We build control cabinets for standby generator sets and need a controller for the cabinet door. It starts the engine when the mains fails, moves the load to the generator and back, and shows the operator what is happening.

1. Volume: 20,000 a year.
2. It mounts in our punched cut-out, 186 mm wide by 141 mm high, in steel up to 2 mm thick, with no other holes. In front it may cover 230 x 185 mm.
3. Depth with wiring on: 50 mm overall, and 40 mm behind the door's front face.
4. Mass: 0.65 kg at most.
5. The front withstands dust and hose water to IP55. The cabinet inside is dry.
6. It runs from a 12 or 24 V starter battery and draws at most 4 W.
7. Six switched outputs of 6 A each, three of them isolated for 230 V AC contactor coils.
8. It reads mains and generator voltage on 277/480 V networks running 10% high, and three load currents from 5 A transformers.
9. 37 wires up to 2.5 mm²: 14 for battery and outputs, 11 for engine signals, and 4 each for mains voltage, generator voltage and load currents. The module is exchanged without undoing single wires.
10. Stop, manual, auto, start, load to generator and load to mains each take one press and have a lamp. There are four status lamps, readings in words and figures, and a menu that moves four ways and confirms. A press takes 2 to 5 N.
11. A laptop connects from behind by USB type B cable. A later variant adds a network socket (8P8C) and seven more wires in the same case.
12. It survives an 80 N thumb on the display or palm on the back.
13. Repairers open and close the case without damage. The case round the terminals puts itself out if one overheats.

We mould plastic and rubber and fill our own circuit boards. Our moulds can have side slides on two sides at most, and final assembly is by hand.

---

**Depth and terminals decide the layout**

The cut-out fixes the tray that passes through the door. I make it 185 x 139.5 mm, which leaves 0.5 mm a side in length and 0.75 mm in height. A flange of 209 x 166 mm covers the hole and carries the seal.

The 37 wires come next. On a 480 V network running 10% high there are 528 V between phases. Pluggable terminal blocks at 5.08 mm pitch are rated 320 V, so the eight voltage wires need 7.62 mm pitch, rated 630 V. The other 29 stay at 5.08 mm. In one row that makes 29 × 5.08 + 8 × 7.62 = 208 mm, and the board is only 177.5 mm long. So the terminals go along both long edges: outputs and voltages at the top of the door, engine signals and currents at the bottom. The bottom edge also has room for seven spare holes for the later variant. The plugs pull off with their wires on, which settles the exchange for all but the load currents.

For depth I compare one board with two. A front board for keys and display with a power board behind it would separate the voltages well. But the power board's pin tails stand 1.9 mm below it and want about 5.5 mm of air to the board in front. With its own 1.6 mm that adds 9 mm. One board gives 5 mm to the back of the front wall, 9.4 mm for display and switches, 1.6 mm of board and 29 mm of header and plug: 45 mm. Two boards make 54 mm and miss the limit. I take one board, with keys and display on its front face and relays, transformers and terminals on its rear.

**Case**

A die-cast aluminium case is stiff, but it needs earthing and insulation beside the mains terminals. It is also heavy. The front wall and the cover's roof alone hold about 87 cm³, and at 1.5 g/cm³ more than flame-retardant ABS that adds 0.13 kg to a module of 0.56 kg. I use flame-retardant ABS V0, injection moulded with 1° of draft.

With the long sides full of wires, the panel clips must sit in the two short end walls. Each wall gets two pairs of slots, 3.3 x 8.5 mm. They need side slides, and the two end slides use up my allowance. So every other undercut in the shell goes in those walls too, including the hooks for the rear cover. Cover screws would also work, but they add four hand operations to each module.

Each hook is on an arm that stands 11.7 mm free above the end wall, about 1.5 mm thick at the root. It yields 0.7 mm as the cover goes on, so the strain is 1.5 × 1.5 × 0.7 / 11.7² = 1.2%. Handbooks allow ABS about 1.8% once and 1.1% often, so for the few openings of a repair the V0 grade's own limit has to be checked. Over each hook the cover has a slotted tongue with a wedge beneath. Pressing the tongue about 1.3 mm pushes the hook off its sill.

The cover needs no slides. It is 108 mm wide between the plug rows, with 2 mm walls. At one end it drops to a recess whose floor is level with the mouth of an upright USB socket. Beside the socket, a knockout on four thin bridges waits for the network jack.

**A front that keeps water out**

Eleven separate buttons would mean eleven sliding seals. I use one unbroken silicone mat, compression moulded and bonded all over to the shell. Each key is a thick cap in a web 0.6 mm thick. It closes a 0.3 mm gap and then presses a tactile switch through 0.25 mm. The switch takes 1.6 N and the web adds the rest.

Ten acrylic light pipes carry light from the board to thin spots in the mat, which also holds the pipes in. The window is 2 mm hard-coated acrylic, laser cut and bonded with a closed border of tape.

At the door, a solid rubber strip 3.6 mm wide squeezed by 29% would push back with about 1 N per mm, or 700 N round the 0.7 m loop. Four clips at the ends would bow the flange under that. I use a moulded EPDM gasket with two thin lips that fold. It stands 1 mm out of its groove, and the flange's land stops the squeeze at 1/3.5 = 29%.

**A thumb on the display**

I size for 100 N. The front wall is 2.5 mm thick and has a large hole for the display, so ribs 6.5 mm high run from wall to wall round it. A 20 mm strip of bare wall has a second moment of 26 mm⁴, and with a rib about 250 mm⁴.

The display sits in an ABS frame on the board, heat-staked with four pegs. The frame's walls stand 0.3 mm in front of the glass, so a wall that sinks lands on the frame first. A die-cut foam cushion closes the 0.6 mm gap to the display against dust.

**Board**

The board is FR4, 133.5 x 177.5 mm, on nine thread-forming screws. Seven of them stand beside the headers, where the plugs pull. Ledges every 32 mm under the terminal edges take the push when a plug goes in. The battery circuit can be touched through the USB socket, so the 230 V contacts need reinforced insulation from it, which takes 5.5 mm of air. One output header of 14 poles would leave 3.5 mm between the edges of neighbouring holes, less with pads. So the outputs have two headers of seven poles with their middles 41 mm apart, one for the battery and its outputs and one for the 230 V contacts. The nearest pins are 41 − 6 × 5.08 = 10.5 mm apart, which leaves 8.9 mm between their holes and 6.5 mm between the plugs' clamps. Coding pegs, not in the model yet, must keep each of the two plugs out of the other's header and out of the later variant's, which has seven poles too. The mains and generator plugs are also alike and are to be coded the same way.

Relays and tracks aren't drawn yet. The three isolated relays must be a type with reinforced insulation between coil and contacts. Their contact pins and tracks must stay in the 17 mm between header and display frame, at least 5.5 mm from any battery copper. Further in, the frame's open back would leave the pins only 1.9 mm of air to the display.

Relays, terminals, display, switches, the USB socket and the four panel clips are bought; the clips are packed loose, as four shorting terminals for the cabinet's rail must be. Each load current passes once through a bought transformer on a bent copper link 1.4 mm thick: 5 A over 1.54 mm² is 3.2 A/mm².

**Assembly**

Thread the links through the transformers, then solder them to the board with the other parts. Stake the frame, tape in the display and lock its tail. Bond the window into the shell, drop in the light pipes, bond the keypad over them and stick the cushion inside. Lay in the board and screw it down. Snap on the cover, push in the plugs and fit the gasket.

**Check against the brief**

1. Volume: met for the shell. At a 40 s cycle, 20,000 shells take about 220 press hours. The keypad's slower cure and the hand assembly have yet to be timed.
2. Mounting: met in size; the hold of the clips is to be tested. The flange is 209 x 166 mm, and the clip slots start 5.75 mm behind the door's front face.
3. Depth: met, 45 of 50 mm overall and 34 of 40 mm behind the door's face. A USB plug stands out further during set-up.
4. Mass: 0.56 kg without the panel clips, so it is met if the four weigh under 22 g each.
5. IP55: to be tested. The clips are only at the ends, so I estimate the squeeze falls to about 19% midway along the flange. At the two lower corners the inner lip stands only 0.4 mm outside a sharp-cornered cut-out when the tray is centred. Hanging on its lower edge, the module has about 1 mm there.
6. Power: rated 3 W on 8 to 35 V, to be tested with all relays on. The cover's 0.035 m² at 8 W/m²K gives about 11 K of rise. The load currents' heat in contacts and tracks must be added before vents are ruled out.
7. Outputs: rated 7 A each, with the heating of the tracks to be tested. The three on the battery draw 18 A together, over one pole's 16 A, so their feed needs two poles. Isolation: to be tested at high voltage. Between the 230 V contacts and the battery circuit the terminals keep at least 6.5 mm, against 5.5 mm for reinforced insulation, and relays and tracks must keep the same 5.5 mm.
8. Sensing: the terminals meet the voltage, 630 V against 528 V. The insulation of these lines from the battery circuit isn't shown and has to be designed. Accuracy is to be tested.
9. Wiring: met, 37 poles in six plugs. Exchange: not safe yet. Pulling the current plug under load opens the 5 A transformers' circuits, and their voltage can then rise to a deadly level. So the four shorting terminals must go between their leads and the plug, on about 35 mm of the cabinet's rail, which the buyer has yet to grant. A label on the plug must say to close them before it is pulled. No wire is undone for that. The model lacks both terminals and label, so the hazard stays open.
10. Operation: eleven keys and ten lamps, met. I estimate 3.5 to 4.3 N a press, to be tested.
11. USB: met. Later variant: to be tested. The cover has the knockout and the board has the seven holes. A menu key's switch sits on the other side of the board there, so the network jack is an upright surface-mount type, and the board's copper needs pads for it from the start. Behind the knockout of 15.5 x 14.4 mm there are 4.5 mm to spare beside the USB socket and 5.5 mm beside the nearest screw head. The pads' hold against a tug on the cable has to be tested.
12. Pushes: to be tested. At 100 N I estimate 15 MPa in the front wall, well below ABS's yield of about 40 MPa, but the window's edge may sink up to 2 mm and bend the board through the frame. Solder joints near the display need watching: their strain must be worked out before release, and the ribs stiffened if need be. A palm on the cover brings its skirts down 0.2 mm onto the board. The sag of its 2 mm roof, 7.9 mm above the transformers, is still to be calculated.
13. Repair: not met yet. A tongue 2 mm thick is pressed down 1.3 mm at 14 mm from its root, so it strains by up to 1.5 × 2 × 1.3 / 14² = 2%, more than the hook's arm and than ABS's 1.8%. It must be thinned to about 1.1 mm or lengthened to about 19 mm, for 1.1%, and then tested. Fire: met, shell and cover are V0.

The shell's mould has two slides and the cover's has none, so the tooling limit is met.

design.py (build123d, millimetres) builds the pieces and their assembly, and ends with product, the parts list, where each made piece names the folder of its shop programs. Its other words: bodies: what moves as one, the first standing still; joins: how the copies of a body hold; joints: a tree, each at 0 in the pose drawn; holds_by: the pair that keeps a setting, or hand, or load; stops: copies that meet at the end of a range; followers: pushed along until they touch; order: each copy with the way it comes from, and how far; show: about six seconds of the product at work; stands: false if it is held, hung or bolted down; mounted: what a wall, door or bench holds; set: formed after fitting; comes_out: pulls right out; part_of: the larger machine; in_place: wound, tied or threaded where it sits; limbs: a latch, tab or flap that bends as part of its piece; yearly: how many are made in a year; spec: the ratings, loads, sizes and flows of such a product; tools: tool points with their payload.

FILE: design.py
"""Genset controller module, lying on its face. In the cabinet door, -x is up."""
from math import asin, cos, degrees, radians, tan

from build123d import *


DRAFT = 1
SLOPE = tan(radians(DRAFT))
PLAY = 0.2  # between moulded faces
SIDES = (-1, 1)
UP = (Align.CENTER, Align.CENTER, Align.MIN)

# Front shell
LENGTH, WIDTH, DEPTH = 209, 166, 45
FLANGE_X, FLANGE_Z, FLANGE_T = -1.5, 11, 4  # the flange reaches further above the tray than below it
EAR_X, EAR_Y, EAR_R = 78, 101.5, 11
WAIST_Y, BOW_Y, BLEND_R = 82, 60, 60
TRAY_W, TRAY_L, TRAY_R, RIM_Z, RIM_R, WALL = 139.5, 185, 5, 20, 0.5, 2.5  # for the 186 x 141 door cut-out
STEP_X, STEP_Z, CREST_X = 48.5, 26.5, 32.5  # stepped seam in the end walls
CREST_Z = {-1: 39.5, 1: 29}  # lower under the port recess
CLIP_X, CLIP_Z, CLIP_PITCH, CLIP_W, CLIP_H, CLIP_SINK = 26.5, 21, 7.2, 3.3, 8.5, 0.4  # slots for the four panel clips, which are packed loose
LATCH_X, LATCH_W, LATCH_T, BARB, SILL_Z, LATCH_TOP = 40.5, 7.4, 1.3, 0.7, 38, 41.1
RAMP_Z, RAMP_ANGLE = 38.7, 34  # the hook's ramp leads the cover in, and its tongue frees it there
LATCHES = [Rot(Z=turn) * Pos(s * LATCH_X, 0) for turn in (0, 180) for s in SIDES]
FASCIA_W, FASCIA_L, FASCIA_Z = 133, 178.5, 2.5  # recess for keypad and window
FLOOR_Z = FASCIA_Z + WALL
BRACE_X, BRACE_Y, BRACE_ANGLE, BRACE_T, BRACE_TOP = 22, 42.5, 15, 1.8, 11.5  # ribs behind the fascia, round the display
BOSS_X, BOSS_Y = 51.5, 84  # a screw at each end of every row of headers takes the pull of the plugs
BOSSES = [(i * BOSS_X, j * BOSS_Y) for i in SIDES for j in SIDES] + [(-BOSS_X, 0), (BOSS_X, -20), (BOSS_X, 36), (16, -BRACE_Y), (16, 64)]
BOSS_D, PILOT_D, SCREW_HOLE = 6, 2.35, 3.4  # for 2.9 thread-forming screws
LEDGE_PITCH, LEDGE_COUNT, LEDGE_REACH, RIB_T = 32, 6, 2.5, 1.5  # ribs under the terminal edges

# Gasket
GROOVE_INSET, GROOVE_W, GROOVE_DEPTH = 3.9, 3.8, 2.5
GASKET_BASE, GASKET_H, GASKET_GRIP = 0.9, 3.5, 0.2  # a bead on each side of the foot grips the groove
LIP_T, LIP_GAP, LIP_SPREAD = 0.85, 0.5, 2  # splayed lips of 30 Shore A fold against the door and bow the case little

# Rear cover
COVER_W, SKIRT_W, COVER_WALL, COVER_R = 108, 114, 2, 2.5
SHOULDER_Z, SHOULDER_H = 23.5, 2.5
RECESS_W, RECESS_Y, RECESS_Z, RECESS_R = 30, 46.5, 32, 5
SLOT_W, NOTCH_W, SILL_T = 1, 8.2, 1.2
STAY_X, STAY_T, STAY_L, STAY_LAP = 10, 1.3, 5, 3
LEAD_W, LEAD_H = 1.5, 2.6  # lead-ins on stays and skirts
TONGUE_ROOT, TONGUE_Y, TONGUE_W, TONGUE_END = 26.5, 83.7, 3.8, 90.7
CAM_W, CAM_GAP = 4, 0.15  # a wedge under each tongue's tip
USB_Y, USB_W, USB_L, USB_H = 80.5, 12, 10.6, 16  # USB 2.0 type B socket, upright, with a plain mouth
BLANK_Y, BLANK_W, BLANK_L = 63.5, 15.5, 14.4  # knockout for an 8P8C jack

# Board
BOARD_W, BOARD_L, BOARD_T, BOARD_TOP = 133.5, 177.5, 1.6, 16
BOARD_Z = BOARD_TOP - BOARD_T
SPARE_HOLE, SPARE_HOLE_D = (-60.3, -84), 4
USB_PINS = [(x, y) for x in (-1.25, 1.25) for y in (-0.49, 2.71)]
USB_LEGS = [(-6.02, 0), (6.02, 0)]

# ZMCT103C current transformers, each with one turn of copper wire through its window
CT_SPOTS = [(33, y) for y in (24, 48, 72)]
CT_T, CT_W, CT_AXIS_Z, CT_WINDOW, CT_PITCH, CT_PIN, CT_PIN_HOLE = 10.2, 18.2, 10, 5, 11.8, 0.8, 1.2
LINK_D, LINK_SPAN, LINK_R = 1.4, 15.3, 5

# Pluggable terminal blocks, 5.08 and 7.62 pitch: side, y of the middle, poles, pitch
ROW_X, PITCH, WIDE_PITCH = 62, 5.08, 7.62
ROWS = {"outputs": (-1, -62, 7, PITCH), "contactors": (-1, -21, 7, PITCH),  # the 230 V contacts stand apart from the battery's
        "generator": (-1, 20, 4, WIDE_PITCH), "mains": (-1, 60, 4, WIDE_PITCH),
        "inputs": (1, -51.5, 11, PITCH), "currents": (1, 67, 4, PITCH)}
EMPTY_ROW = (1, 27.5, 7, PITCH)
HEADER_W, HEADER_H, NOSE_W, NOSE_H, PLUG_TOP = 7.6, 12, 5.4, 8.3, 29
PIN, PIN_HOLE, PIN_TAIL, PIN_TOP = 1, 1.6, 3.5, 10.5
SCREW_X, SCREW_HEAD, SCREW_TOP = 1.1, 3.6, 28
CAGE_Z, CAGE_L, CAGE_W, CAGE_H, SOCKET_W, SOCKET_Z, FORK_GRIP = 17.5, 5, 4, 6.5, 2.4, 5, 0.04

# Keys, lamps and display
MAT_T, WEB_T, WEB_W, CAP_T, STEM_D, STEM_GAP = 1, 0.6, 1.5, 4, 6, 0.3
MODE_X, MODE_PITCH, MODE_D, MODE_LAMP_X = 40, 24, 14, 28
MENU_Y, MENU_PITCH, MENU_D = 64, 14, 9
STATUS_Y, STATUS_PITCH, LAMP_D, WELL_D = -54, 8, 3, 5.6
PIPE_D, PIPE_L, PIPE_HEAD_D, PIPE_HEAD_H = 2.8, 10.4, 4.2, 1
LCD_X, LCD_Z, LCD_W, LCD_L, LCD_T, VIEW_W, VIEW_L = -14, 5.6, 50, 78, 5, 38, 70
WINDOW_W, WINDOW_L, WINDOW_T, WINDOW_R, WINDOW_RIB, WINDOW_PLAY = 50, 78, 2, 3, 1.2, 0.3
FRAME_WALL, FRAME_LEDGE, FRAME_GAP, FOOT_D = 1.5, 6, 0.3, 3.6
PEG_D, PEG_L, PEG_HOLE, STAKE_D, STAKE_H = 2, 5.3, 2.3, 3.6, 1
CUSHION_INSIDE, CUSHION_OUTSIDE, CUSHION_T = (VIEW_W + 1, VIEW_L + 1, 1), (LCD_W - 1, LCD_L - 0.5, 3), 0.9  # width, length, corner radius
TAIL_W, TAIL_T, TAIL_IN, TAIL_R = 5.5, 0.3, 3.5, 2.5
TAIL_SOCKET_X, TAIL_SOCKET_W, TAIL_SOCKET_L, TAIL_SOCKET_H = 27, 5.6, 8.1, 2  # Hirose FH12, placed by its mouth
SWITCH_W, SWITCH_BODY, SWITCH_H, BUTTON_D, SWITCH_TRAVEL = 6, 3.5, 7, 3.5, 0.25
MODE_YS = [MODE_PITCH * (2.5 - i) for i in range(6)]
KEYS = {name: (MODE_X, y, MODE_D) for name, y in zip(("stop", "manual", "auto", "start", "generator", "mains"), MODE_YS)}
KEYS |= {name: (LCD_X + i * MENU_PITCH, MENU_Y + j * MENU_PITCH, MENU_D)
         for name, i, j in (("up", -1, 0), ("left", 0, 1), ("set", 0, 0), ("right", 0, -1), ("down", 1, 0))}
KEY_SPOTS = [key[:2] for key in KEYS.values()]
LAMPS = [(MODE_LAMP_X, y) for y in MODE_YS] + [(LCD_X + STATUS_PITCH * (i - 1.5), STATUS_Y) for i in range(4)]
FEET = [(LCD_X + 14 * i, 38.5 * j) for i, j in ((-1, -1), (0, -1), (1, -1), (-1, 1), (1, 1))]
PEGS = FEET[1:]  # a relay stands behind the first foot


def end_y(z):
    """The drafted outer face of the end walls, which tray and cover share."""
    return TRAY_L / 2 - (z - FLANGE_Z) * SLOPE


def pole_spots(side, y, poles, pitch):
    return [(side * ROW_X, y + pitch * (i - (poles - 1) / 2)) for i in range(poles)]


def ramp_y(z):
    return end_y(SILL_Z) - SILL_T + BARB - (z - RAMP_Z) * tan(radians(RAMP_ANGLE))


def flange_outline(inset=0):
    with BuildSketch() as outline:
        with BuildLine():
            for s in SIDES:
                ThreePointArc((-EAR_X, s * EAR_Y), (0, s * LENGTH / 2), (EAR_X, s * EAR_Y))
                half = [(s * WIDTH / 2, BOW_Y), (s * EAR_X, WAIST_Y), (s * EAR_X, EAR_Y)]
                Polyline(*[(x, -y) for x, y in reversed(half)], *half)
        make_face()
        fillet([v for v in outline.vertices() if abs(v.Y) < EAR_Y - 1], BLEND_R)
        fillet([v for v in outline.vertices() if abs(v.Y) > EAR_Y - 1], EAR_R)
        if inset:
            offset(amount=-inset)
    return Pos(FLANGE_X, 0) * outline.sketch


def seam_outline(end, gap=0):
    """What stands above the rim in one end wall of the tray."""
    half = [(STEP_X + 4, RIM_Z - 1), (STEP_X + 4, RIM_Z), (STEP_X + 0.3 + gap, RIM_Z), (STEP_X - 0.3 + gap, STEP_Z + gap),
            (CREST_X + 0.3 + gap, STEP_Z + gap), (CREST_X - 0.5 + gap, CREST_Z[end] + gap)]
    with BuildSketch() as outline:
        Polygon(*half, *[(-x, z) for x, z in reversed(half)], align=None)
        radii = (2, 2, 2.5, 3.5) if end < 0 else (2, 2, 1, 1)
        for (x, z), radius in zip(half[2:], radii):
            fillet([v for v in outline.vertices() if abs(abs(v.X) - x) + abs(v.Y - z) < 0.01], radius)
    return outline.sketch


def window_outline(more=0):
    with BuildSketch() as outline:
        RectangleRounded(WINDOW_W + 2 * more, WINDOW_L + 2 * more, WINDOW_R + more)
    return outline.sketch


def latch_arm():
    """A spring arm on the end wall, with a ramp above its hook."""
    sill = end_y(SILL_Z) - SILL_T
    face, back, hook = sill - 0.1, sill - 0.1 - LATCH_T, SILL_Z + PLAY
    with BuildPart() as arm:
        with BuildSketch(Plane.YZ):
            Polygon((back - 0.35, FLOOR_Z), (face + 0.35, FLOOR_Z), (face, hook), (sill + BARB, hook),
                    (sill + BARB, RAMP_Z), (ramp_y(LATCH_TOP), LATCH_TOP), (back + 0.05, LATCH_TOP), align=None)
        extrude(amount=LATCH_W, both=True)
        with BuildSketch(Plane.XZ):
            with Locations((0, FLOOR_Z)):
                Trapezoid(LATCH_W + 0.8, LATCH_TOP - FLOOR_Z, 90 - 0.6, align=(Align.CENTER, Align.MIN))
        extrude(amount=-LENGTH, mode=Mode.INTERSECT)
    return arm.part


def make_front_shell():
    with BuildPart() as shell:
        # Flange with the gasket's groove
        with BuildSketch(Plane.XY.offset(FLANGE_Z)):
            add(flange_outline())
        extrude(amount=-FLANGE_T)
        fillet(shell.edges().group_by(Axis.Z)[0], 2)
        fillet(shell.edges().group_by(Axis.Z)[-1], 1)
        with BuildSketch(Plane.XY.offset(FLANGE_Z)):
            add(flange_outline(GROOVE_INSET - GROOVE_W / 2))
            add(flange_outline(GROOVE_INSET + GROOVE_W / 2), mode=Mode.SUBTRACT)
        extrude(amount=-GROOVE_DEPTH, mode=Mode.SUBTRACT)
        # Raised front
        with BuildSketch(Plane.XY.offset(FLANGE_Z - FLANGE_T)):
            RectangleRounded(TRAY_W, TRAY_L, TRAY_R)
        extrude(amount=FLANGE_T - FLANGE_Z, taper=8)
        fillet(shell.edges().group_by(Axis.Z)[0], 1.5)
        # Tray, cut down to the rim beside the stepped end walls
        with BuildSketch(Plane.XY.offset(FLANGE_Z)):
            RectangleRounded(TRAY_W, TRAY_L, TRAY_R)
        extrude(amount=DEPTH - FLANGE_Z, taper=DRAFT)
        for end in SIDES:
            with BuildSketch(Plane.XZ):
                with Locations((0, RIM_Z + DEPTH / 2)):
                    Rectangle(WIDTH, DEPTH)
                add(seam_outline(end), mode=Mode.SUBTRACT)
            extrude(amount=LENGTH, dir=(0, end, 0), mode=Mode.SUBTRACT)
        top_wall = WALL - (DEPTH - FLANGE_Z) * SLOPE
        with BuildSketch(Plane.XY.offset(DEPTH)):
            RectangleRounded(TRAY_W - 2 * top_wall, TRAY_L - 2 * top_wall, TRAY_R - top_wall)
        extrude(amount=FLOOR_Z - DEPTH, taper=DRAFT, mode=Mode.SUBTRACT)
        fillet(shell.edges().filter_by_position(Axis.Z, FLOOR_Z - 0.01, FLOOR_Z + 0.01), 1)
        rim = [e for e in shell.edges() if e.bounding_box().min.Z > RIM_Z - 0.1]
        fillet([e for e in rim if abs(e.center().Y) > end_y(e.center().Z) - 0.1], RIM_R)
        with Locations(*LATCHES):
            add(latch_arm())
        with BuildSketch(Plane.XZ):
            with Locations((-CLIP_X, CLIP_Z), (CLIP_X, CLIP_Z)), GridLocations(CLIP_PITCH, 1, 2, 1):
                Rectangle(CLIP_W, CLIP_H)
        extrude(amount=LENGTH, both=True, mode=Mode.SUBTRACT)
        with Locations((0, 0, CLIP_Z)), GridLocations(2 * CLIP_X, 2 * end_y(CLIP_Z), 2, 2):  # the bar between two slots is sunk
            Box(CLIP_PITCH, 2 * CLIP_SINK, CLIP_H, mode=Mode.SUBTRACT)
        # Ribs from wall to wall carry a push on the window
        reach_x, reach_y = (TRAY_W - WALL) / 2 - 0.5, (TRAY_L - WALL) / 2 - 0.5
        braces = [(BRACE_X, -reach_y, 90, 2 * reach_y), (-BOSS_X, -BRACE_Y, 90, 2 * BRACE_Y), (BRACE_X, 0, 0, reach_x - BRACE_X),
                  (-reach_x, 0, 0, reach_x - BOSS_X)]
        for s in SIDES:
            braces += [(-reach_x, s * BRACE_Y, 0, reach_x + BRACE_X),
                       (BRACE_X, s * BRACE_Y, s * BRACE_ANGLE, (reach_x - BRACE_X) / cos(radians(BRACE_ANGLE)))]
        for x, y, angle, length in braces:
            with BuildSketch(Plane.XY.offset(FLOOR_Z)):
                with Locations(Location((x, y), angle)):
                    Rectangle(length, BRACE_T, align=(Align.MIN, Align.CENTER))
            extrude(amount=BRACE_TOP - FLOOR_Z, taper=DRAFT)
        # Bosses and ledges under the board, wells for the light pipes
        with BuildSketch(Plane.XY.offset(FLOOR_Z)):
            with Locations(BOSSES):
                Circle(BOSS_D / 2 + 0.2)
            with GridLocations(TRAY_W - 2 * WALL - LEDGE_REACH + 1, LEDGE_PITCH, 2, LEDGE_COUNT):
                Rectangle(LEDGE_REACH + 1, RIB_T)
        extrude(amount=BOARD_Z - FLOOR_Z, taper=DRAFT)
        with BuildSketch(Plane.XY.offset(BOARD_Z)):
            with Locations(BOSSES):
                Circle(PILOT_D / 2)
        extrude(amount=FLOOR_Z - BOARD_Z, taper=DRAFT / 2, mode=Mode.SUBTRACT)
        with BuildSketch(Plane.XY.offset(FLOOR_Z)):
            with Locations(LAMPS):
                Circle(WELL_D / 2)
        extrude(amount=BRACE_TOP - FLOOR_Z, taper=DRAFT)
        with Locations(*[(x, y, FLOOR_Z) for x, y in LAMPS]):
            Cone(LAMP_D / 2, LAMP_D / 2 + 0.1, BRACE_TOP - FLOOR_Z, align=UP, mode=Mode.SUBTRACT)
        # Seats of keypad, window and light pipes, openings for display, keys and lamps
        with BuildSketch():
            RectangleRounded(FASCIA_W, FASCIA_L, 2)
            with Locations((LCD_X, 0)):
                add(window_outline(WINDOW_PLAY + WINDOW_RIB), mode=Mode.SUBTRACT)
                add(window_outline(WINDOW_PLAY))
        extrude(amount=FASCIA_Z, mode=Mode.SUBTRACT)
        with BuildSketch(Plane.XY.offset(FASCIA_Z)):
            with Locations(LAMPS):
                Circle((PIPE_HEAD_D + PLAY) / 2)
        extrude(amount=PIPE_HEAD_H, mode=Mode.SUBTRACT)
        with BuildSketch():
            with Locations((LCD_X, 0)):
                RectangleRounded(VIEW_W, VIEW_L, 1)
            for x, y, d in KEYS.values():
                with Locations((x, y)):
                    Circle(d / 2 + WEB_W)
            with Locations(LAMPS):
                Circle(LAMP_D / 2)
        extrude(amount=FLOOR_Z, mode=Mode.SUBTRACT)
    return shell.part


def cover_form(inset=0):
    """The solid shape of the cover above the rim, or of the room inside it."""
    skirt, side, top = SKIRT_W / 2 - inset, COVER_W / 2 - inset, DEPTH - inset
    low = SHOULDER_Z - inset / 2
    high = low + SHOULDER_H
    half = [(skirt, RIM_Z), (skirt - (low - RIM_Z) * SLOPE, low), (side, high), (side - (top - high) * SLOPE, top)]
    with BuildPart() as recess:
        with BuildSketch(Plane.XY.offset(DEPTH)):
            with Locations((0, RECESS_Y - inset)):
                RectangleRounded(RECESS_W + 2 * inset, LENGTH / 2, RECESS_R + inset, align=(Align.CENTER, Align.MIN))
        extrude(amount=RECESS_Z - inset - DEPTH, taper=2 * DRAFT)
        fillet(recess.edges().group_by(Axis.Z)[0], COVER_R + inset)
    with BuildPart() as form:
        with BuildSketch(Plane.XZ) as section:
            Polygon(*half, *[(-x, z) for x, z in reversed(half)], align=None)
            fillet([v for v in section.vertices() if v.Y > RIM_Z + 1], COVER_R - inset / 2)
        extrude(amount=LENGTH / 2, both=True)
        with BuildSketch(Plane.YZ):
            with Locations((0, RIM_Z)):
                Trapezoid(2 * (end_y(RIM_Z) - inset), DEPTH, 90 - DRAFT, align=(Align.CENTER, Align.MIN))
        extrude(amount=WIDTH / 2, both=True, mode=Mode.INTERSECT)
        add(recess.part, mode=Mode.SUBTRACT)
        ends = [e for e in form.edges() if abs(e.center().Y) > TONGUE_END - inset and e.center().Z > RIM_Z + 0.1]
        brim = [e for e in form.edges().group_by(Axis.Z)[-1] if abs(e.center().X) < RECESS_W and e not in ends]
        fillet(ends + brim, 0.8 if inset else COVER_WALL)
        if inset:  # channels in which the latch arms run
            with BuildSketch(Plane.XY.offset(RIM_Z)):
                with GridLocations(2 * LATCH_X, 1, 2, 1):
                    Rectangle(NOTCH_W + 2, 2 * (end_y(RIM_Z) - SILL_T))
            extrude(amount=top - RIM_Z, taper=DRAFT)
    return form.part


def tongue_slot():
    """The slot that frees one L-shaped tongue over its latch."""
    left, right, inner = LATCH_X - NOTCH_W / 2, LATCH_X + NOTCH_W / 2, TONGUE_Y - SLOT_W
    outer = TONGUE_Y + TONGUE_W + SLOT_W
    with BuildSketch() as slot:
        for s, end, mode in ((0, TRAY_L / 2, Mode.ADD), (SLOT_W, TONGUE_END, Mode.SUBTRACT)):
            corner = 2.5 - 0.6 * s
            Polygon((TONGUE_ROOT, inner + s), (right - s - corner, inner + s), (right - s, inner + s + corner), (right - s, end),
                    (left + s, end), (left + s, outer - s), (TONGUE_ROOT, outer - s), align=None, mode=mode)
        fillet(slot.vertices().group_by(Axis.Y)[-2], 1)
    return slot.sketch


def hanging_rib(thick, length, height):
    """A drafted rib with a lead-in at both lower corners."""
    y = length / 2 - (height - LEAD_H) * SLOPE
    half = [(length / 2, 0), (y, LEAD_H - height), (y - LEAD_W, -height)]
    with BuildPart() as rib:
        with BuildSketch(Plane.YZ):
            Polygon(*[(-y, z) for y, z in half], *reversed(half), align=None)
        extrude(amount=thick, both=True)
        with BuildSketch(Plane.XZ):
            Trapezoid(thick, height, 90 - DRAFT, rotation=180, align=(Align.CENTER, Align.MIN))
        extrude(amount=length, both=True, mode=Mode.INTERSECT)
    return rib.part


def tongue_cam():
    """Pressed down with its tongue, it slides on the hook's ramp and pushes the hook off the sill."""
    roof = DEPTH - COVER_WALL
    with BuildPart() as cam:
        with BuildSketch(Plane.YZ):
            Polygon((ramp_y(LATCH_TOP) + CAM_GAP, LATCH_TOP), (TONGUE_END, LATCH_TOP), (TONGUE_END, roof), (ramp_y(roof) + CAM_GAP, roof), align=None)
        extrude(amount=CAM_W / 2, both=True)
    return cam.part


def make_rear_cover():
    with BuildPart() as cover:
        add(cover_form())
        add(cover_form(COVER_WALL), mode=Mode.SUBTRACT)
        for end in SIDES:
            with BuildSketch(Plane.XZ):
                add(seam_outline(end, PLAY))
            extrude(amount=LENGTH, dir=(0, end, 0), mode=Mode.SUBTRACT)
        # Skirts that end just over the board
        for s in SIDES:
            with Locations((s * (SKIRT_W - COVER_WALL) / 2, 0, RIM_Z)):
                add(hanging_rib(COVER_WALL, TRAY_L - 2 * WALL - PLAY, RIM_Z - BOARD_TOP - PLAY))
        # Stays that back the tray's tall end walls
        for end, roof in zip(SIDES, (DEPTH - COVER_WALL, RECESS_Z - COVER_WALL)):
            lap = CREST_Z[end] - STAY_LAP
            wall = TRAY_L / 2 - WALL + (roof - FLANGE_Z) * SLOPE
            with Locations([(s * STAY_X, end * (wall - PLAY - STAY_L / 2), roof) for s in SIDES]):
                add(hanging_rib(STAY_T, STAY_L, roof - lap + LEAD_H))
        # Four tongues, and the notches on whose sills the hooks catch
        with BuildSketch(Plane.XY.offset(DEPTH)):
            add(tongue_slot())
            mirror(about=Plane.YZ)
            mirror(about=Plane.XZ)
        extrude(amount=COVER_WALL, dir=(0, 0, -1), mode=Mode.SUBTRACT)
        with BuildSketch(Plane.XZ):
            with GridLocations(2 * LATCH_X, 1, 2, 1):
                Polygon((0.1 - NOTCH_W / 2, SILL_Z), (NOTCH_W / 2 - 0.1, SILL_Z),
                        (NOTCH_W / 2, DEPTH - COVER_WALL), (-NOTCH_W / 2, DEPTH - COVER_WALL), align=None)
        extrude(amount=LENGTH, both=True, mode=Mode.SUBTRACT)
        fillet([e for e in cover.edges().filter_by(Axis.X) if abs(abs(e.center().Y) - TONGUE_END) < 0.01 and e.center().Z > DEPTH - 1], RIM_R)
        with Locations(*LATCHES):
            add(tongue_cam())
        # USB opening, and the knockout on four bridges
        with BuildSketch(Plane.XY.offset(RECESS_Z)):
            with Locations((0, USB_Y)):
                Rectangle(USB_W + 1, USB_L + 1)
            with Locations((0, BLANK_Y)):
                Rectangle(BLANK_W + 2 * SLOT_W, BLANK_L + 2 * SLOT_W)
                RectangleRounded(BLANK_W, BLANK_L, 1.5, mode=Mode.SUBTRACT)
        extrude(amount=-COVER_WALL, mode=Mode.SUBTRACT)
        with Locations((0, BLANK_Y, RECESS_Z - COVER_WALL)):
            Box(BLANK_W + 2 * SLOT_W, 2.5, COVER_WALL * 0.6, align=UP)
            Box(4, BLANK_L + 2 * SLOT_W, COVER_WALL / 2, align=UP)  # keeps it from tipping under a finger
    return cover.part


def make_gasket():
    foot, bead, crotch = GROOVE_W / 2 - GASKET_GRIP, GROOVE_W / 2 + GASKET_GRIP, LIP_GAP / 2
    half = [(foot, 0), (bead, GASKET_BASE / 2), (bead, GASKET_BASE), (crotch + LIP_T, GASKET_BASE),
            ((LIP_SPREAD + LIP_T) / 2, GASKET_H), ((LIP_SPREAD - LIP_T) / 2, GASKET_H), (crotch, GASKET_BASE)]
    path = flange_outline(GROOVE_INSET).wire()
    with BuildPart() as gasket:
        with BuildSketch(Plane(path @ 0, x_dir=Vector(0, 0, 1).cross(path % 0), z_dir=path % 0)):
            Polygon(*half, *[(-x, z) for x, z in reversed(half)], align=None)
        sweep(path=path)
    return gasket.part


def make_window():
    with BuildPart() as window:
        extrude(window_outline(), amount=WINDOW_T)
    return window.part


def make_keypad():
    face = FASCIA_Z - MAT_T
    with BuildPart() as keypad:
        with BuildSketch(Plane.XY.offset(face)):
            RectangleRounded(FASCIA_W - 2 * PLAY, FASCIA_L - 2 * PLAY, 2)
            with Locations((LCD_X, 0)):
                add(window_outline(WINDOW_PLAY + WINDOW_RIB + PLAY), mode=Mode.SUBTRACT)
        extrude(amount=MAT_T)
        # Each key is a thick cap in a thin web; it sinks freely into the shell until its switch stops it
        for x, y, d in KEYS.values():
            with Locations((x, y, face + WEB_T)):
                Cylinder(d / 2 + WEB_W, MAT_T, align=UP, mode=Mode.SUBTRACT)
            with Locations((x, y)):
                Cylinder(d / 2, CAP_T, align=UP)
            with Locations((x, y, CAP_T)):
                Cone(STEM_D / 2 + 1, STEM_D / 2, BOARD_Z - SWITCH_H - STEM_GAP - CAP_T, align=UP)
        fillet(keypad.edges().group_by(Axis.Z)[0], 0.5)
        # The lamps shine through thin spots
        with Locations(*[(x, y, face + WEB_T) for x, y in LAMPS]):
            Cylinder(LAMP_D / 2, MAT_T, align=UP, mode=Mode.SUBTRACT)
        with Locations(*[(x, y, face - 0.3) for x, y in LAMPS]):
            Cone(LAMP_D / 2, LAMP_D / 2 + 0.3, 0.3, align=UP)
    return keypad.part


def make_light_pipe():
    with BuildPart() as pipe:
        Cylinder(PIPE_HEAD_D / 2, PIPE_HEAD_H, align=UP)
        with BuildSketch(Plane.XY.offset(PIPE_HEAD_H)):
            Circle(PIPE_D / 2)
        extrude(amount=PIPE_L - PIPE_HEAD_H, taper=0.6 * DRAFT)
    return pipe.part


def make_display_cushion():  # keeps dust from between display and window
    with BuildPart() as cushion:
        with BuildSketch():
            RectangleRounded(*CUSHION_OUTSIDE)
            RectangleRounded(*CUSHION_INSIDE, mode=Mode.SUBTRACT)
        extrude(amount=CUSHION_T)
    return cushion.part


def make_display_frame(staked=True):
    seat = LCD_Z + LCD_T
    with BuildPart() as frame:
        with BuildSketch(Plane.XY.offset(seat + FRAME_WALL)):
            with Locations((LCD_X, 0)):
                RectangleRounded(LCD_W + 2 * (PLAY + FRAME_WALL), LCD_L + 2 * (PLAY + FRAME_WALL), 1)
        extrude(amount=FLOOR_Z + FRAME_GAP - seat - FRAME_WALL, taper=DRAFT)
        with BuildSketch(Plane.XY.offset(seat)):
            with Locations((LCD_X, 0)):
                Rectangle(LCD_W + 2 * PLAY, LCD_L + 2 * PLAY)
            with Locations((LCD_X + LCD_W / 2, 0)):  # way out for the tail
                Rectangle(6, TAIL_W + 2)
        extrude(amount=FLOOR_Z - seat, taper=-DRAFT, mode=Mode.SUBTRACT)
        with BuildSketch(Plane.XY.offset(seat)):
            with Locations((LCD_X, 0)):
                RectangleRounded(LCD_W - 2 * FRAME_LEDGE, LCD_L - 2 * FRAME_LEDGE, 3)
        extrude(amount=FRAME_WALL, mode=Mode.SUBTRACT)
        with Locations(*[(x, y, seat + FRAME_WALL) for x, y in FEET]):
            Cone(FOOT_D / 2, FOOT_D / 2 - 0.1, BOARD_Z - seat - FRAME_WALL, align=UP)
        # Pegs through the board, whose ends are heat-staked into heads
        with Locations(*[(x, y, BOARD_Z) for x, y in PEGS]):
            length = BOARD_T if staked else PEG_L
            Cone(PEG_D / 2, PEG_D / 2 - length * SLOPE, length, align=UP)
            if staked:
                with Locations((0, 0, BOARD_T)):
                    Cylinder(STAKE_D / 2, STAKE_H, align=UP)
    return frame.part


def make_circuit_board():
    """The bare board, key side up; it is turned over into the tray."""
    with BuildPart() as board:
        with BuildSketch():
            RectangleRounded(BOARD_W, BOARD_L, 2)
            for spots, d in ((BOSSES, SCREW_HOLE), (PEGS, PEG_HOLE), ([SPARE_HOLE], SPARE_HOLE_D),
                             ([spot for row in (*ROWS.values(), EMPTY_ROW) for spot in pole_spots(*row)], PIN_HOLE),
                             ([(x + s * LINK_SPAN / 2, y) for x, y in CT_SPOTS for s in SIDES], PIN_HOLE),
                             ([(x, y + s * CT_PITCH / 2) for x, y in CT_SPOTS for s in SIDES], CT_PIN_HOLE),
                             ([(x, USB_Y + y) for x, y in USB_PINS], 0.92), ([(x, USB_Y + y) for x, y in USB_LEGS], 2.3)):
                with Locations([(x, -y) for x, y in spots]):
                    Circle(d / 2, mode=Mode.SUBTRACT)
        extrude(amount=BOARD_T)
    return board.part


def make_current_transformer():
    with BuildPart() as transformer:
        with BuildSketch(Plane.YZ):
            Rectangle(CT_W, CT_AXIS_Z, align=(Align.CENTER, Align.MIN))
            with Locations((0, CT_AXIS_Z)):
                Circle(CT_W / 2)
                Circle(CT_WINDOW / 2, mode=Mode.SUBTRACT)
        extrude(amount=CT_T / 2, both=True)
        with Locations((0, 0, -PIN_TAIL)), GridLocations(1, CT_PITCH, 1, 2):
            Cylinder(CT_PIN / 2, PIN_TAIL, align=UP)
    return transformer.part


def make_primary_link():
    x = LINK_SPAN / 2
    with BuildPart() as link:
        with BuildLine(Plane.XZ):
            FilletPolyline((-x, -PIN_TAIL), (-x, CT_AXIS_Z), (x, CT_AXIS_Z), (x, -PIN_TAIL), radius=LINK_R)
        with BuildSketch(Plane.XY.offset(-PIN_TAIL)):
            with Locations((-x, 0)):
                Circle(LINK_D / 2)
        sweep()
    return link.part


def make_display():
    edge, mouth, socket_z = LCD_W / 2, TAIL_SOCKET_X - LCD_X, BOARD_Z - TAIL_SOCKET_H / 2 - LCD_Z
    with BuildPart() as display:
        Box(LCD_W, LCD_L, LCD_T, align=UP)
        with BuildSketch(Plane.XZ):  # the tail has a slack bend, then a straight run to grip
            with BuildLine():
                FilletPolyline((edge, 2), (edge + 6, 2), (edge + 6, socket_z), (mouth + TAIL_IN, socket_z), radius=TAIL_R)
            trace(line_width=TAIL_T)
        extrude(amount=TAIL_W / 2, both=True)
    return display.part


def make_tail_socket():
    with BuildPart() as socket:
        Box(TAIL_SOCKET_W, TAIL_SOCKET_L, TAIL_SOCKET_H, align=(Align.MIN, Align.CENTER, Align.CENTER))
        with Locations((0, 0, TAIL_T / 2)):  # the tail is laid on this bed of contacts; the flap that shuts on it is left off
            Box(TAIL_IN, TAIL_W + PLAY, TAIL_SOCKET_H, align=(Align.MIN, Align.CENTER, Align.MAX), mode=Mode.SUBTRACT)
    return socket.part


def make_switch():
    with BuildPart() as switch:
        Box(SWITCH_W, SWITCH_W, SWITCH_BODY, align=UP)
        with GridLocations(1, 4.5, 1, 2):
            Box(9, 0.7, 0.3, align=UP)
        with Locations((0, 0, SWITCH_BODY)):
            Hole(BUTTON_D / 2 + 0.1, 1.3)
            with GridLocations(4.5, 4.5, 2, 2):  # rivets of its cover
                Cylinder(0.4, 0.2, align=UP)
    return switch.part


def make_switch_button():
    with BuildPart() as button:
        with Locations((0, 0, SWITCH_BODY - 0.8)):
            Cylinder(BUTTON_D / 2, SWITCH_H - SWITCH_BODY + 0.8, align=UP)
    return button.part


def make_board_screw():
    with BuildPart() as screw:
        with BuildSketch(Plane.XZ):
            Polygon((0, -9.5), (0.3, -9.5), (1.45, -7.2), (1.45, 0), (2.75, 0), (2.75, 1.4), (1.8, 2.4), (0, 2.4), align=None)
        revolve()
        with Locations((0, 0, 2.4)), PolarLocations(0, 2, angular_range=180):
            Box(3, 0.7, 2.6, mode=Mode.SUBTRACT)
    return screw.part


def usb_mouth():
    """USB 2.0 type B: 8.45 x 7.78 with two bevelled corners."""
    with BuildSketch() as mouth:
        Rectangle(8.45, 7.78)
        chamfer(mouth.vertices().group_by(Axis.Y)[-1], 1.6)
    return mouth.sketch


def make_usb_shell():
    with BuildPart() as shell:
        Box(USB_W, USB_L, USB_H, align=UP)
        fillet(shell.edges().filter_by(Axis.Z), 0.6)
        Box(USB_W - 0.7, USB_L - 0.7, USB_H, align=UP, mode=Mode.SUBTRACT)
        with Locations(*[(x, y, -PIN_TAIL) for x, y in USB_LEGS]):
            Box(0.6, 1.8, PIN_TAIL + 1, align=UP)
    return shell.part


def make_usb_insert():
    with BuildPart() as insert:
        Box(USB_W - 0.7, USB_L - 0.7, USB_H, align=UP)
        with BuildSketch(Plane.XY.offset(USB_H)):
            add(usb_mouth())
            RectangleRounded(5.6, 3.2, 0.5, mode=Mode.SUBTRACT)
        extrude(amount=-8.9, mode=Mode.SUBTRACT)
        chamfer([e for e in insert.edges().group_by(Axis.Z)[-1] if e.length < 9], 0.4)
        with Locations(*[(x, y, -PIN_TAIL) for x, y in USB_PINS]):
            Cylinder(0.35, PIN_TAIL, align=UP)
    return insert.part


def make_header(poles, pitch):
    edge = HEADER_W / 2
    with BuildPart() as header:
        with BuildSketch(Plane.XZ):
            Polygon((-edge, 0), (edge, 0), (edge, HEADER_H - 3), (edge + 1, HEADER_H - 2), (edge + 1, HEADER_H), (-edge, HEADER_H), align=None)
        extrude(amount=poles * pitch / 2 + 1, both=True)
        with Locations((0, 0, HEADER_H - NOSE_H - PLAY)):
            Box(NOSE_W + PLAY, poles * pitch + PLAY, HEADER_H, align=UP, mode=Mode.SUBTRACT)
        with GridLocations(1, pitch, 1, poles):
            Box(PIN, PIN, HEADER_H, align=UP, mode=Mode.SUBTRACT)
    return header.part


def make_header_pin():
    with BuildPart() as pin:
        with Locations((0, 0, -PIN_TAIL)):
            Box(PIN, PIN, PIN_TAIL + PIN_TOP, align=UP)
        chamfer(pin.edges().group_by(Axis.Z)[-1], 0.3)
    return pin.part


def make_plug(poles, pitch):
    length = poles * pitch
    with BuildPart() as plug:
        with BuildSketch(Plane.XZ):
            Polygon((-6.2, HEADER_H), (6.2, HEADER_H), (6.2, 16.2), (5.5, 16.6), (5.5, 23.5), (4.5, 25.3), (4.1, 28), (5, 28.2), (5, PLUG_TOP),
                    (-5.7, PLUG_TOP), (-5.7, 28), (-5.1, 27.8), (-5.3, 16.6), (-6.2, 16.2), align=None)
        extrude(amount=length / 2, both=True)
        with Locations((0, 0, HEADER_H - NOSE_H)):
            Box(NOSE_W, length, NOSE_H, align=UP)
        # Two latch fingers bear on the header's lip; their barbs are left off
        with Locations((HEADER_W / 2 + 1.5, 0, HEADER_H - 3)), GridLocations(1, length - 2 * pitch, 1, 2):
            Box(1, 1.6, 3, align=UP)
        # Seam of the back plate, and dimples in the end faces
        with Locations((-1.2, 0, PLUG_TOP)):
            Box(0.2, length, 0.4, mode=Mode.SUBTRACT)
        with Locations((0, 0, 24.5)), GridLocations(3.4, length, 2, 2):
            Cylinder(0.4, 0.6, rotation=(90, 0, 0), mode=Mode.SUBTRACT)
        with GridLocations(1, pitch, 1, poles):
            with Locations((SCREW_X, 0, CAGE_Z)):  # clamp pocket and screw well
                Box(CAGE_L, CAGE_W, CAGE_H, align=UP, mode=Mode.SUBTRACT)
                Cylinder((SCREW_HEAD + PLAY) / 2, PLUG_TOP, align=UP, mode=Mode.SUBTRACT)
            with Locations((5, 0, CAGE_Z + 1)):  # wire entry
                Box(4, CAGE_W - 0.8, CAGE_H - 2, align=UP, mode=Mode.SUBTRACT)
            with Locations((6.2, 0, HEADER_H + 2)):  # test window
                Box(3, 1.6, 2, mode=Mode.SUBTRACT)
            Box(SOCKET_W, SOCKET_W, CAGE_Z, align=UP, mode=Mode.SUBTRACT)
    return plug.part


def make_screw_clamp():
    """The metal of one pole as a unit: slotted screw, cage, and the fork that grips the pin."""
    with BuildPart() as clamp:
        with Locations((SCREW_X, 0, CAGE_Z + CAGE_H / 2)):
            Box(CAGE_L, CAGE_W, CAGE_H)
            Box(CAGE_L, CAGE_W - 1, CAGE_H - 3, mode=Mode.SUBTRACT)
        with Locations((SCREW_X, 0, CAGE_Z + CAGE_H)):
            Cylinder(SCREW_HEAD / 2, SCREW_TOP - CAGE_Z - CAGE_H, align=UP)
        with Locations((SCREW_X, 0, SCREW_TOP)):
            Box(2 * SCREW_HEAD, 0.7, 1.6, rotation=(0, 0, 45), mode=Mode.SUBTRACT)
        with Locations((0, 0, SOCKET_Z)):
            Box(SOCKET_W, SOCKET_W, CAGE_Z - SOCKET_Z, align=UP)
            Box(SOCKET_W, PIN - FORK_GRIP, PIN_TOP + 1 - SOCKET_Z, align=UP, mode=Mode.SUBTRACT)
    return clamp.part


def block_place(row):
    side, y, _, _ = ROWS[row]
    return Location((side * ROW_X, y, BOARD_TOP), (0, 0, 90 - 90 * side))


def pole_places(*rows):
    return [Location((x, y, BOARD_TOP), block_place(row).orientation) for row in rows for x, y in pole_spots(*ROWS[row])]


if __name__ == "__main__":
    size = {name: row[2:] for name, row in ROWS.items()}
    switched, voltages = ("outputs", "contactors"), ("generator", "mains")
    pin, clamp = make_header_pin(), make_screw_clamp()
    switches = [Location((x, y, BOARD_Z), (180, 0, 90)) for x, y in KEY_SPOTS]
    switch, button, screw = make_switch(), make_switch_button(), make_board_screw()
    pipe, transformer, link = make_light_pipe(), make_current_transformer(), make_primary_link()
    assembly = Compound(children=[
        Location() * make_front_shell(),  # Front shell-1
        Location() * make_rear_cover(),  # Rear cover-1
        Location((0, 0, FLANGE_Z - GROOVE_DEPTH)) * make_gasket(),  # Gasket-1
        Location((LCD_X, 0, FASCIA_Z - WINDOW_T)) * make_window(),  # Window-1
        Location() * make_keypad(),  # Keypad-1
        *[Location((x, y, FASCIA_Z)) * pipe for x, y in LAMPS],  # Light pipe
        Location((LCD_X, 0, FLOOR_Z)) * make_display_cushion(),  # Display cushion-1
        Location((0, 0, BOARD_TOP), (180, 0, 0)) * make_circuit_board(),  # Circuit board-1
        Location() * make_display_frame(),  # Display frame-1
        Location((LCD_X, 0, LCD_Z)) * make_display(),  # Display-1
        Location((TAIL_SOCKET_X, 0, BOARD_Z - TAIL_SOCKET_H / 2)) * make_tail_socket(),  # Tail socket-1
        Location((0, USB_Y, BOARD_TOP)) * make_usb_shell(),  # USB shell-1
        Location((0, USB_Y, BOARD_TOP)) * make_usb_insert(),  # USB insert-1
        *[Location((x, y, BOARD_TOP)) * transformer for x, y in CT_SPOTS],  # Current transformer
        *[Location((x, y, BOARD_TOP)) * link for x, y in CT_SPOTS],  # Primary link
        *[place * switch for place in switches],  # Switch
        *[place * button for place in switches],  # Switch button
        *[Location((x, y, BOARD_TOP)) * screw for x, y in BOSSES],  # Board screw
        *[block_place(row) * make_header(*size[row]) for row in switched],  # Output header
        *[place * pin for place in pole_places(*switched)],  # Output pin
        *[block_place(row) * make_plug(*size[row]) for row in switched],  # Output plug
        *[place * clamp for place in pole_places(*switched)],  # Output screw clamp
        block_place("inputs") * make_header(*size["inputs"]),  # Input header-1
        *[place * pin for place in pole_places("inputs")],  # Input pin
        block_place("inputs") * make_plug(*size["inputs"]),  # Input plug-1
        *[place * clamp for place in pole_places("inputs")],  # Input screw clamp
        block_place("currents") * make_header(*size["currents"]),  # Current header-1
        *[place * pin for place in pole_places("currents")],  # Current pin
        block_place("currents") * make_plug(*size["currents"]),  # Current plug-1
        *[place * clamp for place in pole_places("currents")],  # Current screw clamp
        *[block_place(row) * make_header(*size[row]) for row in voltages],  # Voltage header
        *[place * pin for place in pole_places(*voltages)],  # Voltage pin
        *[block_place(row) * make_plug(*size[row]) for row in voltages],  # Voltage plug
        *[place * clamp for place in pole_places(*voltages)],  # Voltage screw clamp
    ])

BLOCKS = {"outputs": ("Output", 1), "contactors": ("Output", 2), "inputs": ("Input", 1), "currents": ("Current", 1), "generator": ("Voltage", 1), "mains": ("Voltage", 2)}
KEY_NUMBERS = list(enumerate(KEYS, 1))
CT_NUMBERS = range(1, len(CT_SPOTS) + 1)
KEY_ARM = 50  # a key sinks straight in its web until its switch bottoms
KEY_TILT = degrees(asin((STEM_GAP + SWITCH_TRAVEL) / KEY_ARM))
SWITCH_NAME = "tactile switch 6 x 6 x 7, surface mount, 1.6 N"
USB_NAME = "USB 2.0 type B socket, upright, through-hole"
GREEN = "#82dca0 plastic"


def unit(row, housing, metal):
    """The copies of one header or plug: its housing, then the metal of each pole."""
    (kind, n), poles = BLOCKS[row], ROWS[row][2]
    return [f"{kind} {housing}-{n}", *[f"{kind} {metal}-{(n - 1) * poles + i + 1}" for i in range(poles)]]


HEADERS = {row: unit(row, "header", "pin") for row in ROWS}
PLUGS = {row: unit(row, "plug", "screw clamp") for row in ROWS}


def terminal_pieces():
    pieces = {}
    for row, (kind, _) in BLOCKS.items():
        poles, pitch = ROWS[row][2:]
        rating = f"{poles} poles, {pitch} mm, {630 if pitch == WIDE_PITCH else 320} V, 16 A"
        header, plug = f"upright terminal header, {rating}", f"pluggable screw terminal block, 2.5 mm2, {rating}"
        pieces[f"{kind} header"] = {"bought": header, "material": "pa66", "finish": GREEN, "grams": 0.3 * poles}
        pieces[f"{kind} pin"] = {"bought": header, "material": "brass, tinned", "finish": "tin", "grams": 0.12}
        pieces[f"{kind} plug"] = {"bought": plug, "material": "pa66", "finish": GREEN, "grams": 0.8 * poles}
        pieces[f"{kind} screw clamp"] = {"bought": plug, "material": "brass, tinned", "finish": "nickel", "grams": 1.2}
    return pieces


product = {
    "name": "Genset controller module",
    "yearly": 20000,
    "part_of": "generator control cabinet",
    "pieces": {
        "Front shell": {"folder": "front_shell", "material": "ABS V0", "finish": "#2c2d33 plastic"},
        "Rear cover": {"folder": "rear_cover", "material": "ABS V0", "finish": "#2c2d33 plastic"},
        "Gasket": {"folder": "gasket", "material": "rubber EPDM", "finish": "black rubber"},
        "Window": {"folder": "window", "material": "acrylic", "finish": "clear"},
        "Keypad": {"folder": "keypad", "material": "silicone", "finish": "translucent grey rubber"},
        "Light pipe": {"folder": "light_pipe", "material": "acrylic", "finish": "clear"},
        "Display cushion": {"folder": "display_cushion", "material": "foam", "finish": "black foam"},
        "Primary link": {"folder": "primary_link", "material": "copper", "finish": "copper"},
        "Display frame": {"folder": "display_frame", "material": "ABS V0", "finish": "white plastic", "set": True},
        "Circuit board": {"folder": "circuit_board", "material": "FR4", "finish": "green"},
        "Display": {"bought": "graphic LCD 132 x 64 dots with LED backlight and 10-way tail, 3.3 V 0.2 W", "material": "glass", "finish": "pale blue, lit", "grams": 36},
        "Tail socket": {"bought": "FPC connector FH12, flip lock, 10 ways, 0.5 mm, surface mount", "material": "pa66", "finish": "white plastic", "grams": 0.2},
        "Current transformer": {"bought": "current transformer ZMCT103C, 5 A : 5 mA", "material": "pbt", "finish": "blue plastic", "grams": 5},
        "USB shell": {"bought": USB_NAME, "material": "brass, tinned", "finish": "nickel", "grams": 2},
        "USB insert": {"bought": USB_NAME, "material": "pbt", "finish": "#f0ebe0 plastic", "grams": 1.5},
        "Switch": {"bought": SWITCH_NAME, "material": "pa6", "finish": "black plastic", "grams": 0.25},
        "Switch button": {"bought": SWITCH_NAME, "material": "pom", "finish": "black plastic", "grams": 0.06},
        "Board screw": {"bought": "TAPPING 2.9x9.5"},
        **terminal_pieces(),
    },
    "bodies": {
        "case": ["Front shell-1"],
        **{f"{row} plug": PLUGS[row] for row in ROWS},
        **{f"{key} button": [f"Switch button-{n}"] for n, key in KEY_NUMBERS},
    },
    "joins": [
        ["Rear cover-1", "Front shell-1", "snap"],
        ["Gasket-1", "Front shell-1", "press"],
        ["Window-1", "Front shell-1", "glue"],  # a closed border of adhesive tape, which also seals; its thickness is left out
        ["Keypad-1", "Front shell-1", "glue"],  # primed, then bonded and sealed all over by silicone/acrylic keypad tape, which is left out
        ["Display cushion-1", "Front shell-1", "glue"],  # self-adhesive
        ["Display-1", "Display frame-1", "glue"],  # adhesive tape; its tail is also locked in the tail socket by that socket's flap
        ["Display frame-1", "Circuit board-1", "stake"],
        ["Tail socket-1", "Circuit board-1", "solder"],
        ["USB shell-1", "Circuit board-1", "solder"],  # and so are the insert's four pins
        *[[f"{piece}-{n}", "Circuit board-1", "solder"] for piece in ("Current transformer", "Primary link") for n in CT_NUMBERS],
        *[[f"Switch-{n}", "Circuit board-1", "solder"] for n, _ in KEY_NUMBERS],
        *[[copy, "Circuit board-1", "solder"] for row in ROWS for copy in HEADERS[row][1:]],
    ],
    "joints": [
        *[{"name": f"pull {row}", "type": "slide", "on": "case", "moves": f"{row} plug", "at": [ROWS[row][0] * ROW_X, ROWS[row][1], BOARD_TOP + HEADER_H],
           "axis": [0, 0, 1], "range": [0, 20], "comes_out": True, "holds_by": [PLUGS[row][1], HEADERS[row][1]]} for row in ROWS],
        *[{"name": f"{key} switch", "type": "slide", "on": "case", "moves": f"{key} button", "at": [x, y, BOARD_Z - SWITCH_H],
           "axis": [0, 0, 1], "range": [0, SWITCH_TRAVEL]} for key, (x, y, _) in KEYS.items()],
    ],
    "limbs": [{"name": f"{key} key", "of": "Keypad-1", "box": [[x - 0.4 * d, y - 0.4 * d, 0], [x + 0.4 * d, y + 0.4 * d, BOARD_Z]],
               "at": [x, y - KEY_ARM, FASCIA_Z - MAT_T], "axis": [1, 0, 0], "range": [0, KEY_TILT]} for key, (x, y, d) in KEYS.items()],
    "followers": [{"joint": f"{key} switch", "between": [f"Switch button-{n}", f"{key} key"], "toward": -1} for n, key in KEY_NUMBERS],
    "stops": [{"joint": f"pull {row}", "at": 0, "between": [PLUGS[row][0], HEADERS[row][0]]} for row in ROWS]
    + [{"joint": f"{key} key", "at": KEY_TILT, "between": [f"{key} key", f"Switch button-{n}"]} for n, key in KEY_NUMBERS],
    "order": [
        {"put": ["Front shell-1"]},
        {"put": ["Window-1"], "from": [0, 0, -1], "travel": 10},
        {"put": [f"Light pipe-{n + 1}" for n in range(len(LAMPS))], "from": [0, 0, -1], "travel": 15},
        {"put": ["Keypad-1"], "from": [0, 0, -1], "travel": 15},
        {"put": ["Display cushion-1"], "from": [0, 0, 1], "travel": 45},
        *[{"group": f"transformer {n}", "steps": [{"put": [f"Current transformer-{n}"]}, {"put": [f"Primary link-{n}"], "in_place": "threaded"}]}
          for n in CT_NUMBERS],
        {"group": "electronics", "steps": [  # what is soldered goes on with the board's own parts, before its coat
            {"put": ["Circuit board-1"]},
            {"put": ["Tail socket-1"], "from": [0, 0, -1], "travel": 10},
            *[{"put": [f"Switch-{n}", f"Switch button-{n}"], "from": [0, 0, -1], "travel": 10} for n, _ in KEY_NUMBERS],
            *[{"put": HEADERS[row], "from": [0, 0, 1], "travel": 20} for row in ROWS],
            {"put": ["USB shell-1", "USB insert-1"], "from": [0, 0, 1], "travel": 20},
            *[{"put": [f"@transformer {n}"], "from": [0, 0, 1], "travel": 20} for n in CT_NUMBERS],
            {"put": ["Display frame-1"], "from": [0, 0, -1], "travel": 15},
            {"put": ["Display-1"], "from": [0, 0, -1], "travel": 15},
        ]},
        {"put": ["@electronics"], "from": [0, 0, 1], "travel": 45},
        {"put": [f"Board screw-{n + 1}" for n in range(len(BOSSES))], "from": [0, 0, 1], "travel": 40},
        {"put": ["Rear cover-1"], "from": [0, 0, 1], "travel": 35},
        *[{"put": PLUGS[row], "from": [0, 0, 1], "travel": 30} for row in ROWS],
        {"put": ["Gasket-1"], "from": [0, 0, 1], "travel": 40},
    ],
    "stands": False,
    "mounted": ["Front shell-1"],  # in use, four loose clips clamp it in the door and squeeze the gasket; they are left off
    "show": [
        {"move": {f"pull {row}": 16 for row in BLOCKS}, "seconds": 1.2},
        {"move": {f"pull {row}": 0 for row in BLOCKS}, "seconds": 1.2},
        {"light": True, "seconds": 1},
        *[{"move": {f"{key} key": tilt}, "seconds": 0.4} for key in ("manual", "start", "stop") for tilt in (KEY_TILT, 0)],
    ],
    "spec": {
        "size": [WIDTH, LENGTH, DEPTH], "grams": 560,
        "volts": 24, "watts": 3, "watts_lost": 3, "cooling": "AN",  # it runs on 8 to 35 V DC
        "amps": 7, "hz": 50,  # amps of each relay output; the sensed lines have up to 528 V between phases at 50 or 60 Hz
        "ka": 1, "bil_kv": 4,  # behind the cabinet's fuses
        "ip": 55,  # only at the front, once it is clamped in the door; the rear is open
        "loads": [{"on": "Window-1", "newtons": 100, "way": [0, 0, 1], "at": [LCD_X, 0, FASCIA_Z - WINDOW_T]},  # a thumb
                  {"on": "Rear cover-1", "newtons": 100, "way": [0, 0, -1], "at": [0, 0, DEPTH]}],  # a palm
        "mates": [["Front shell-1", "panel cutout 186x141"], ["USB insert-1", "USB type B"],
                  *[[HEADERS[row][0], f"pluggable terminal {ROWS[row][3]}"] for row in ROWS]],
        # All six plugs and the four clips come off before the module is drawn out forward
        "swap": {"pull": [0, 0, -1], "grip": "Front shell-1", "release": "pull outputs", "live": False, "tools": True},
    },
}
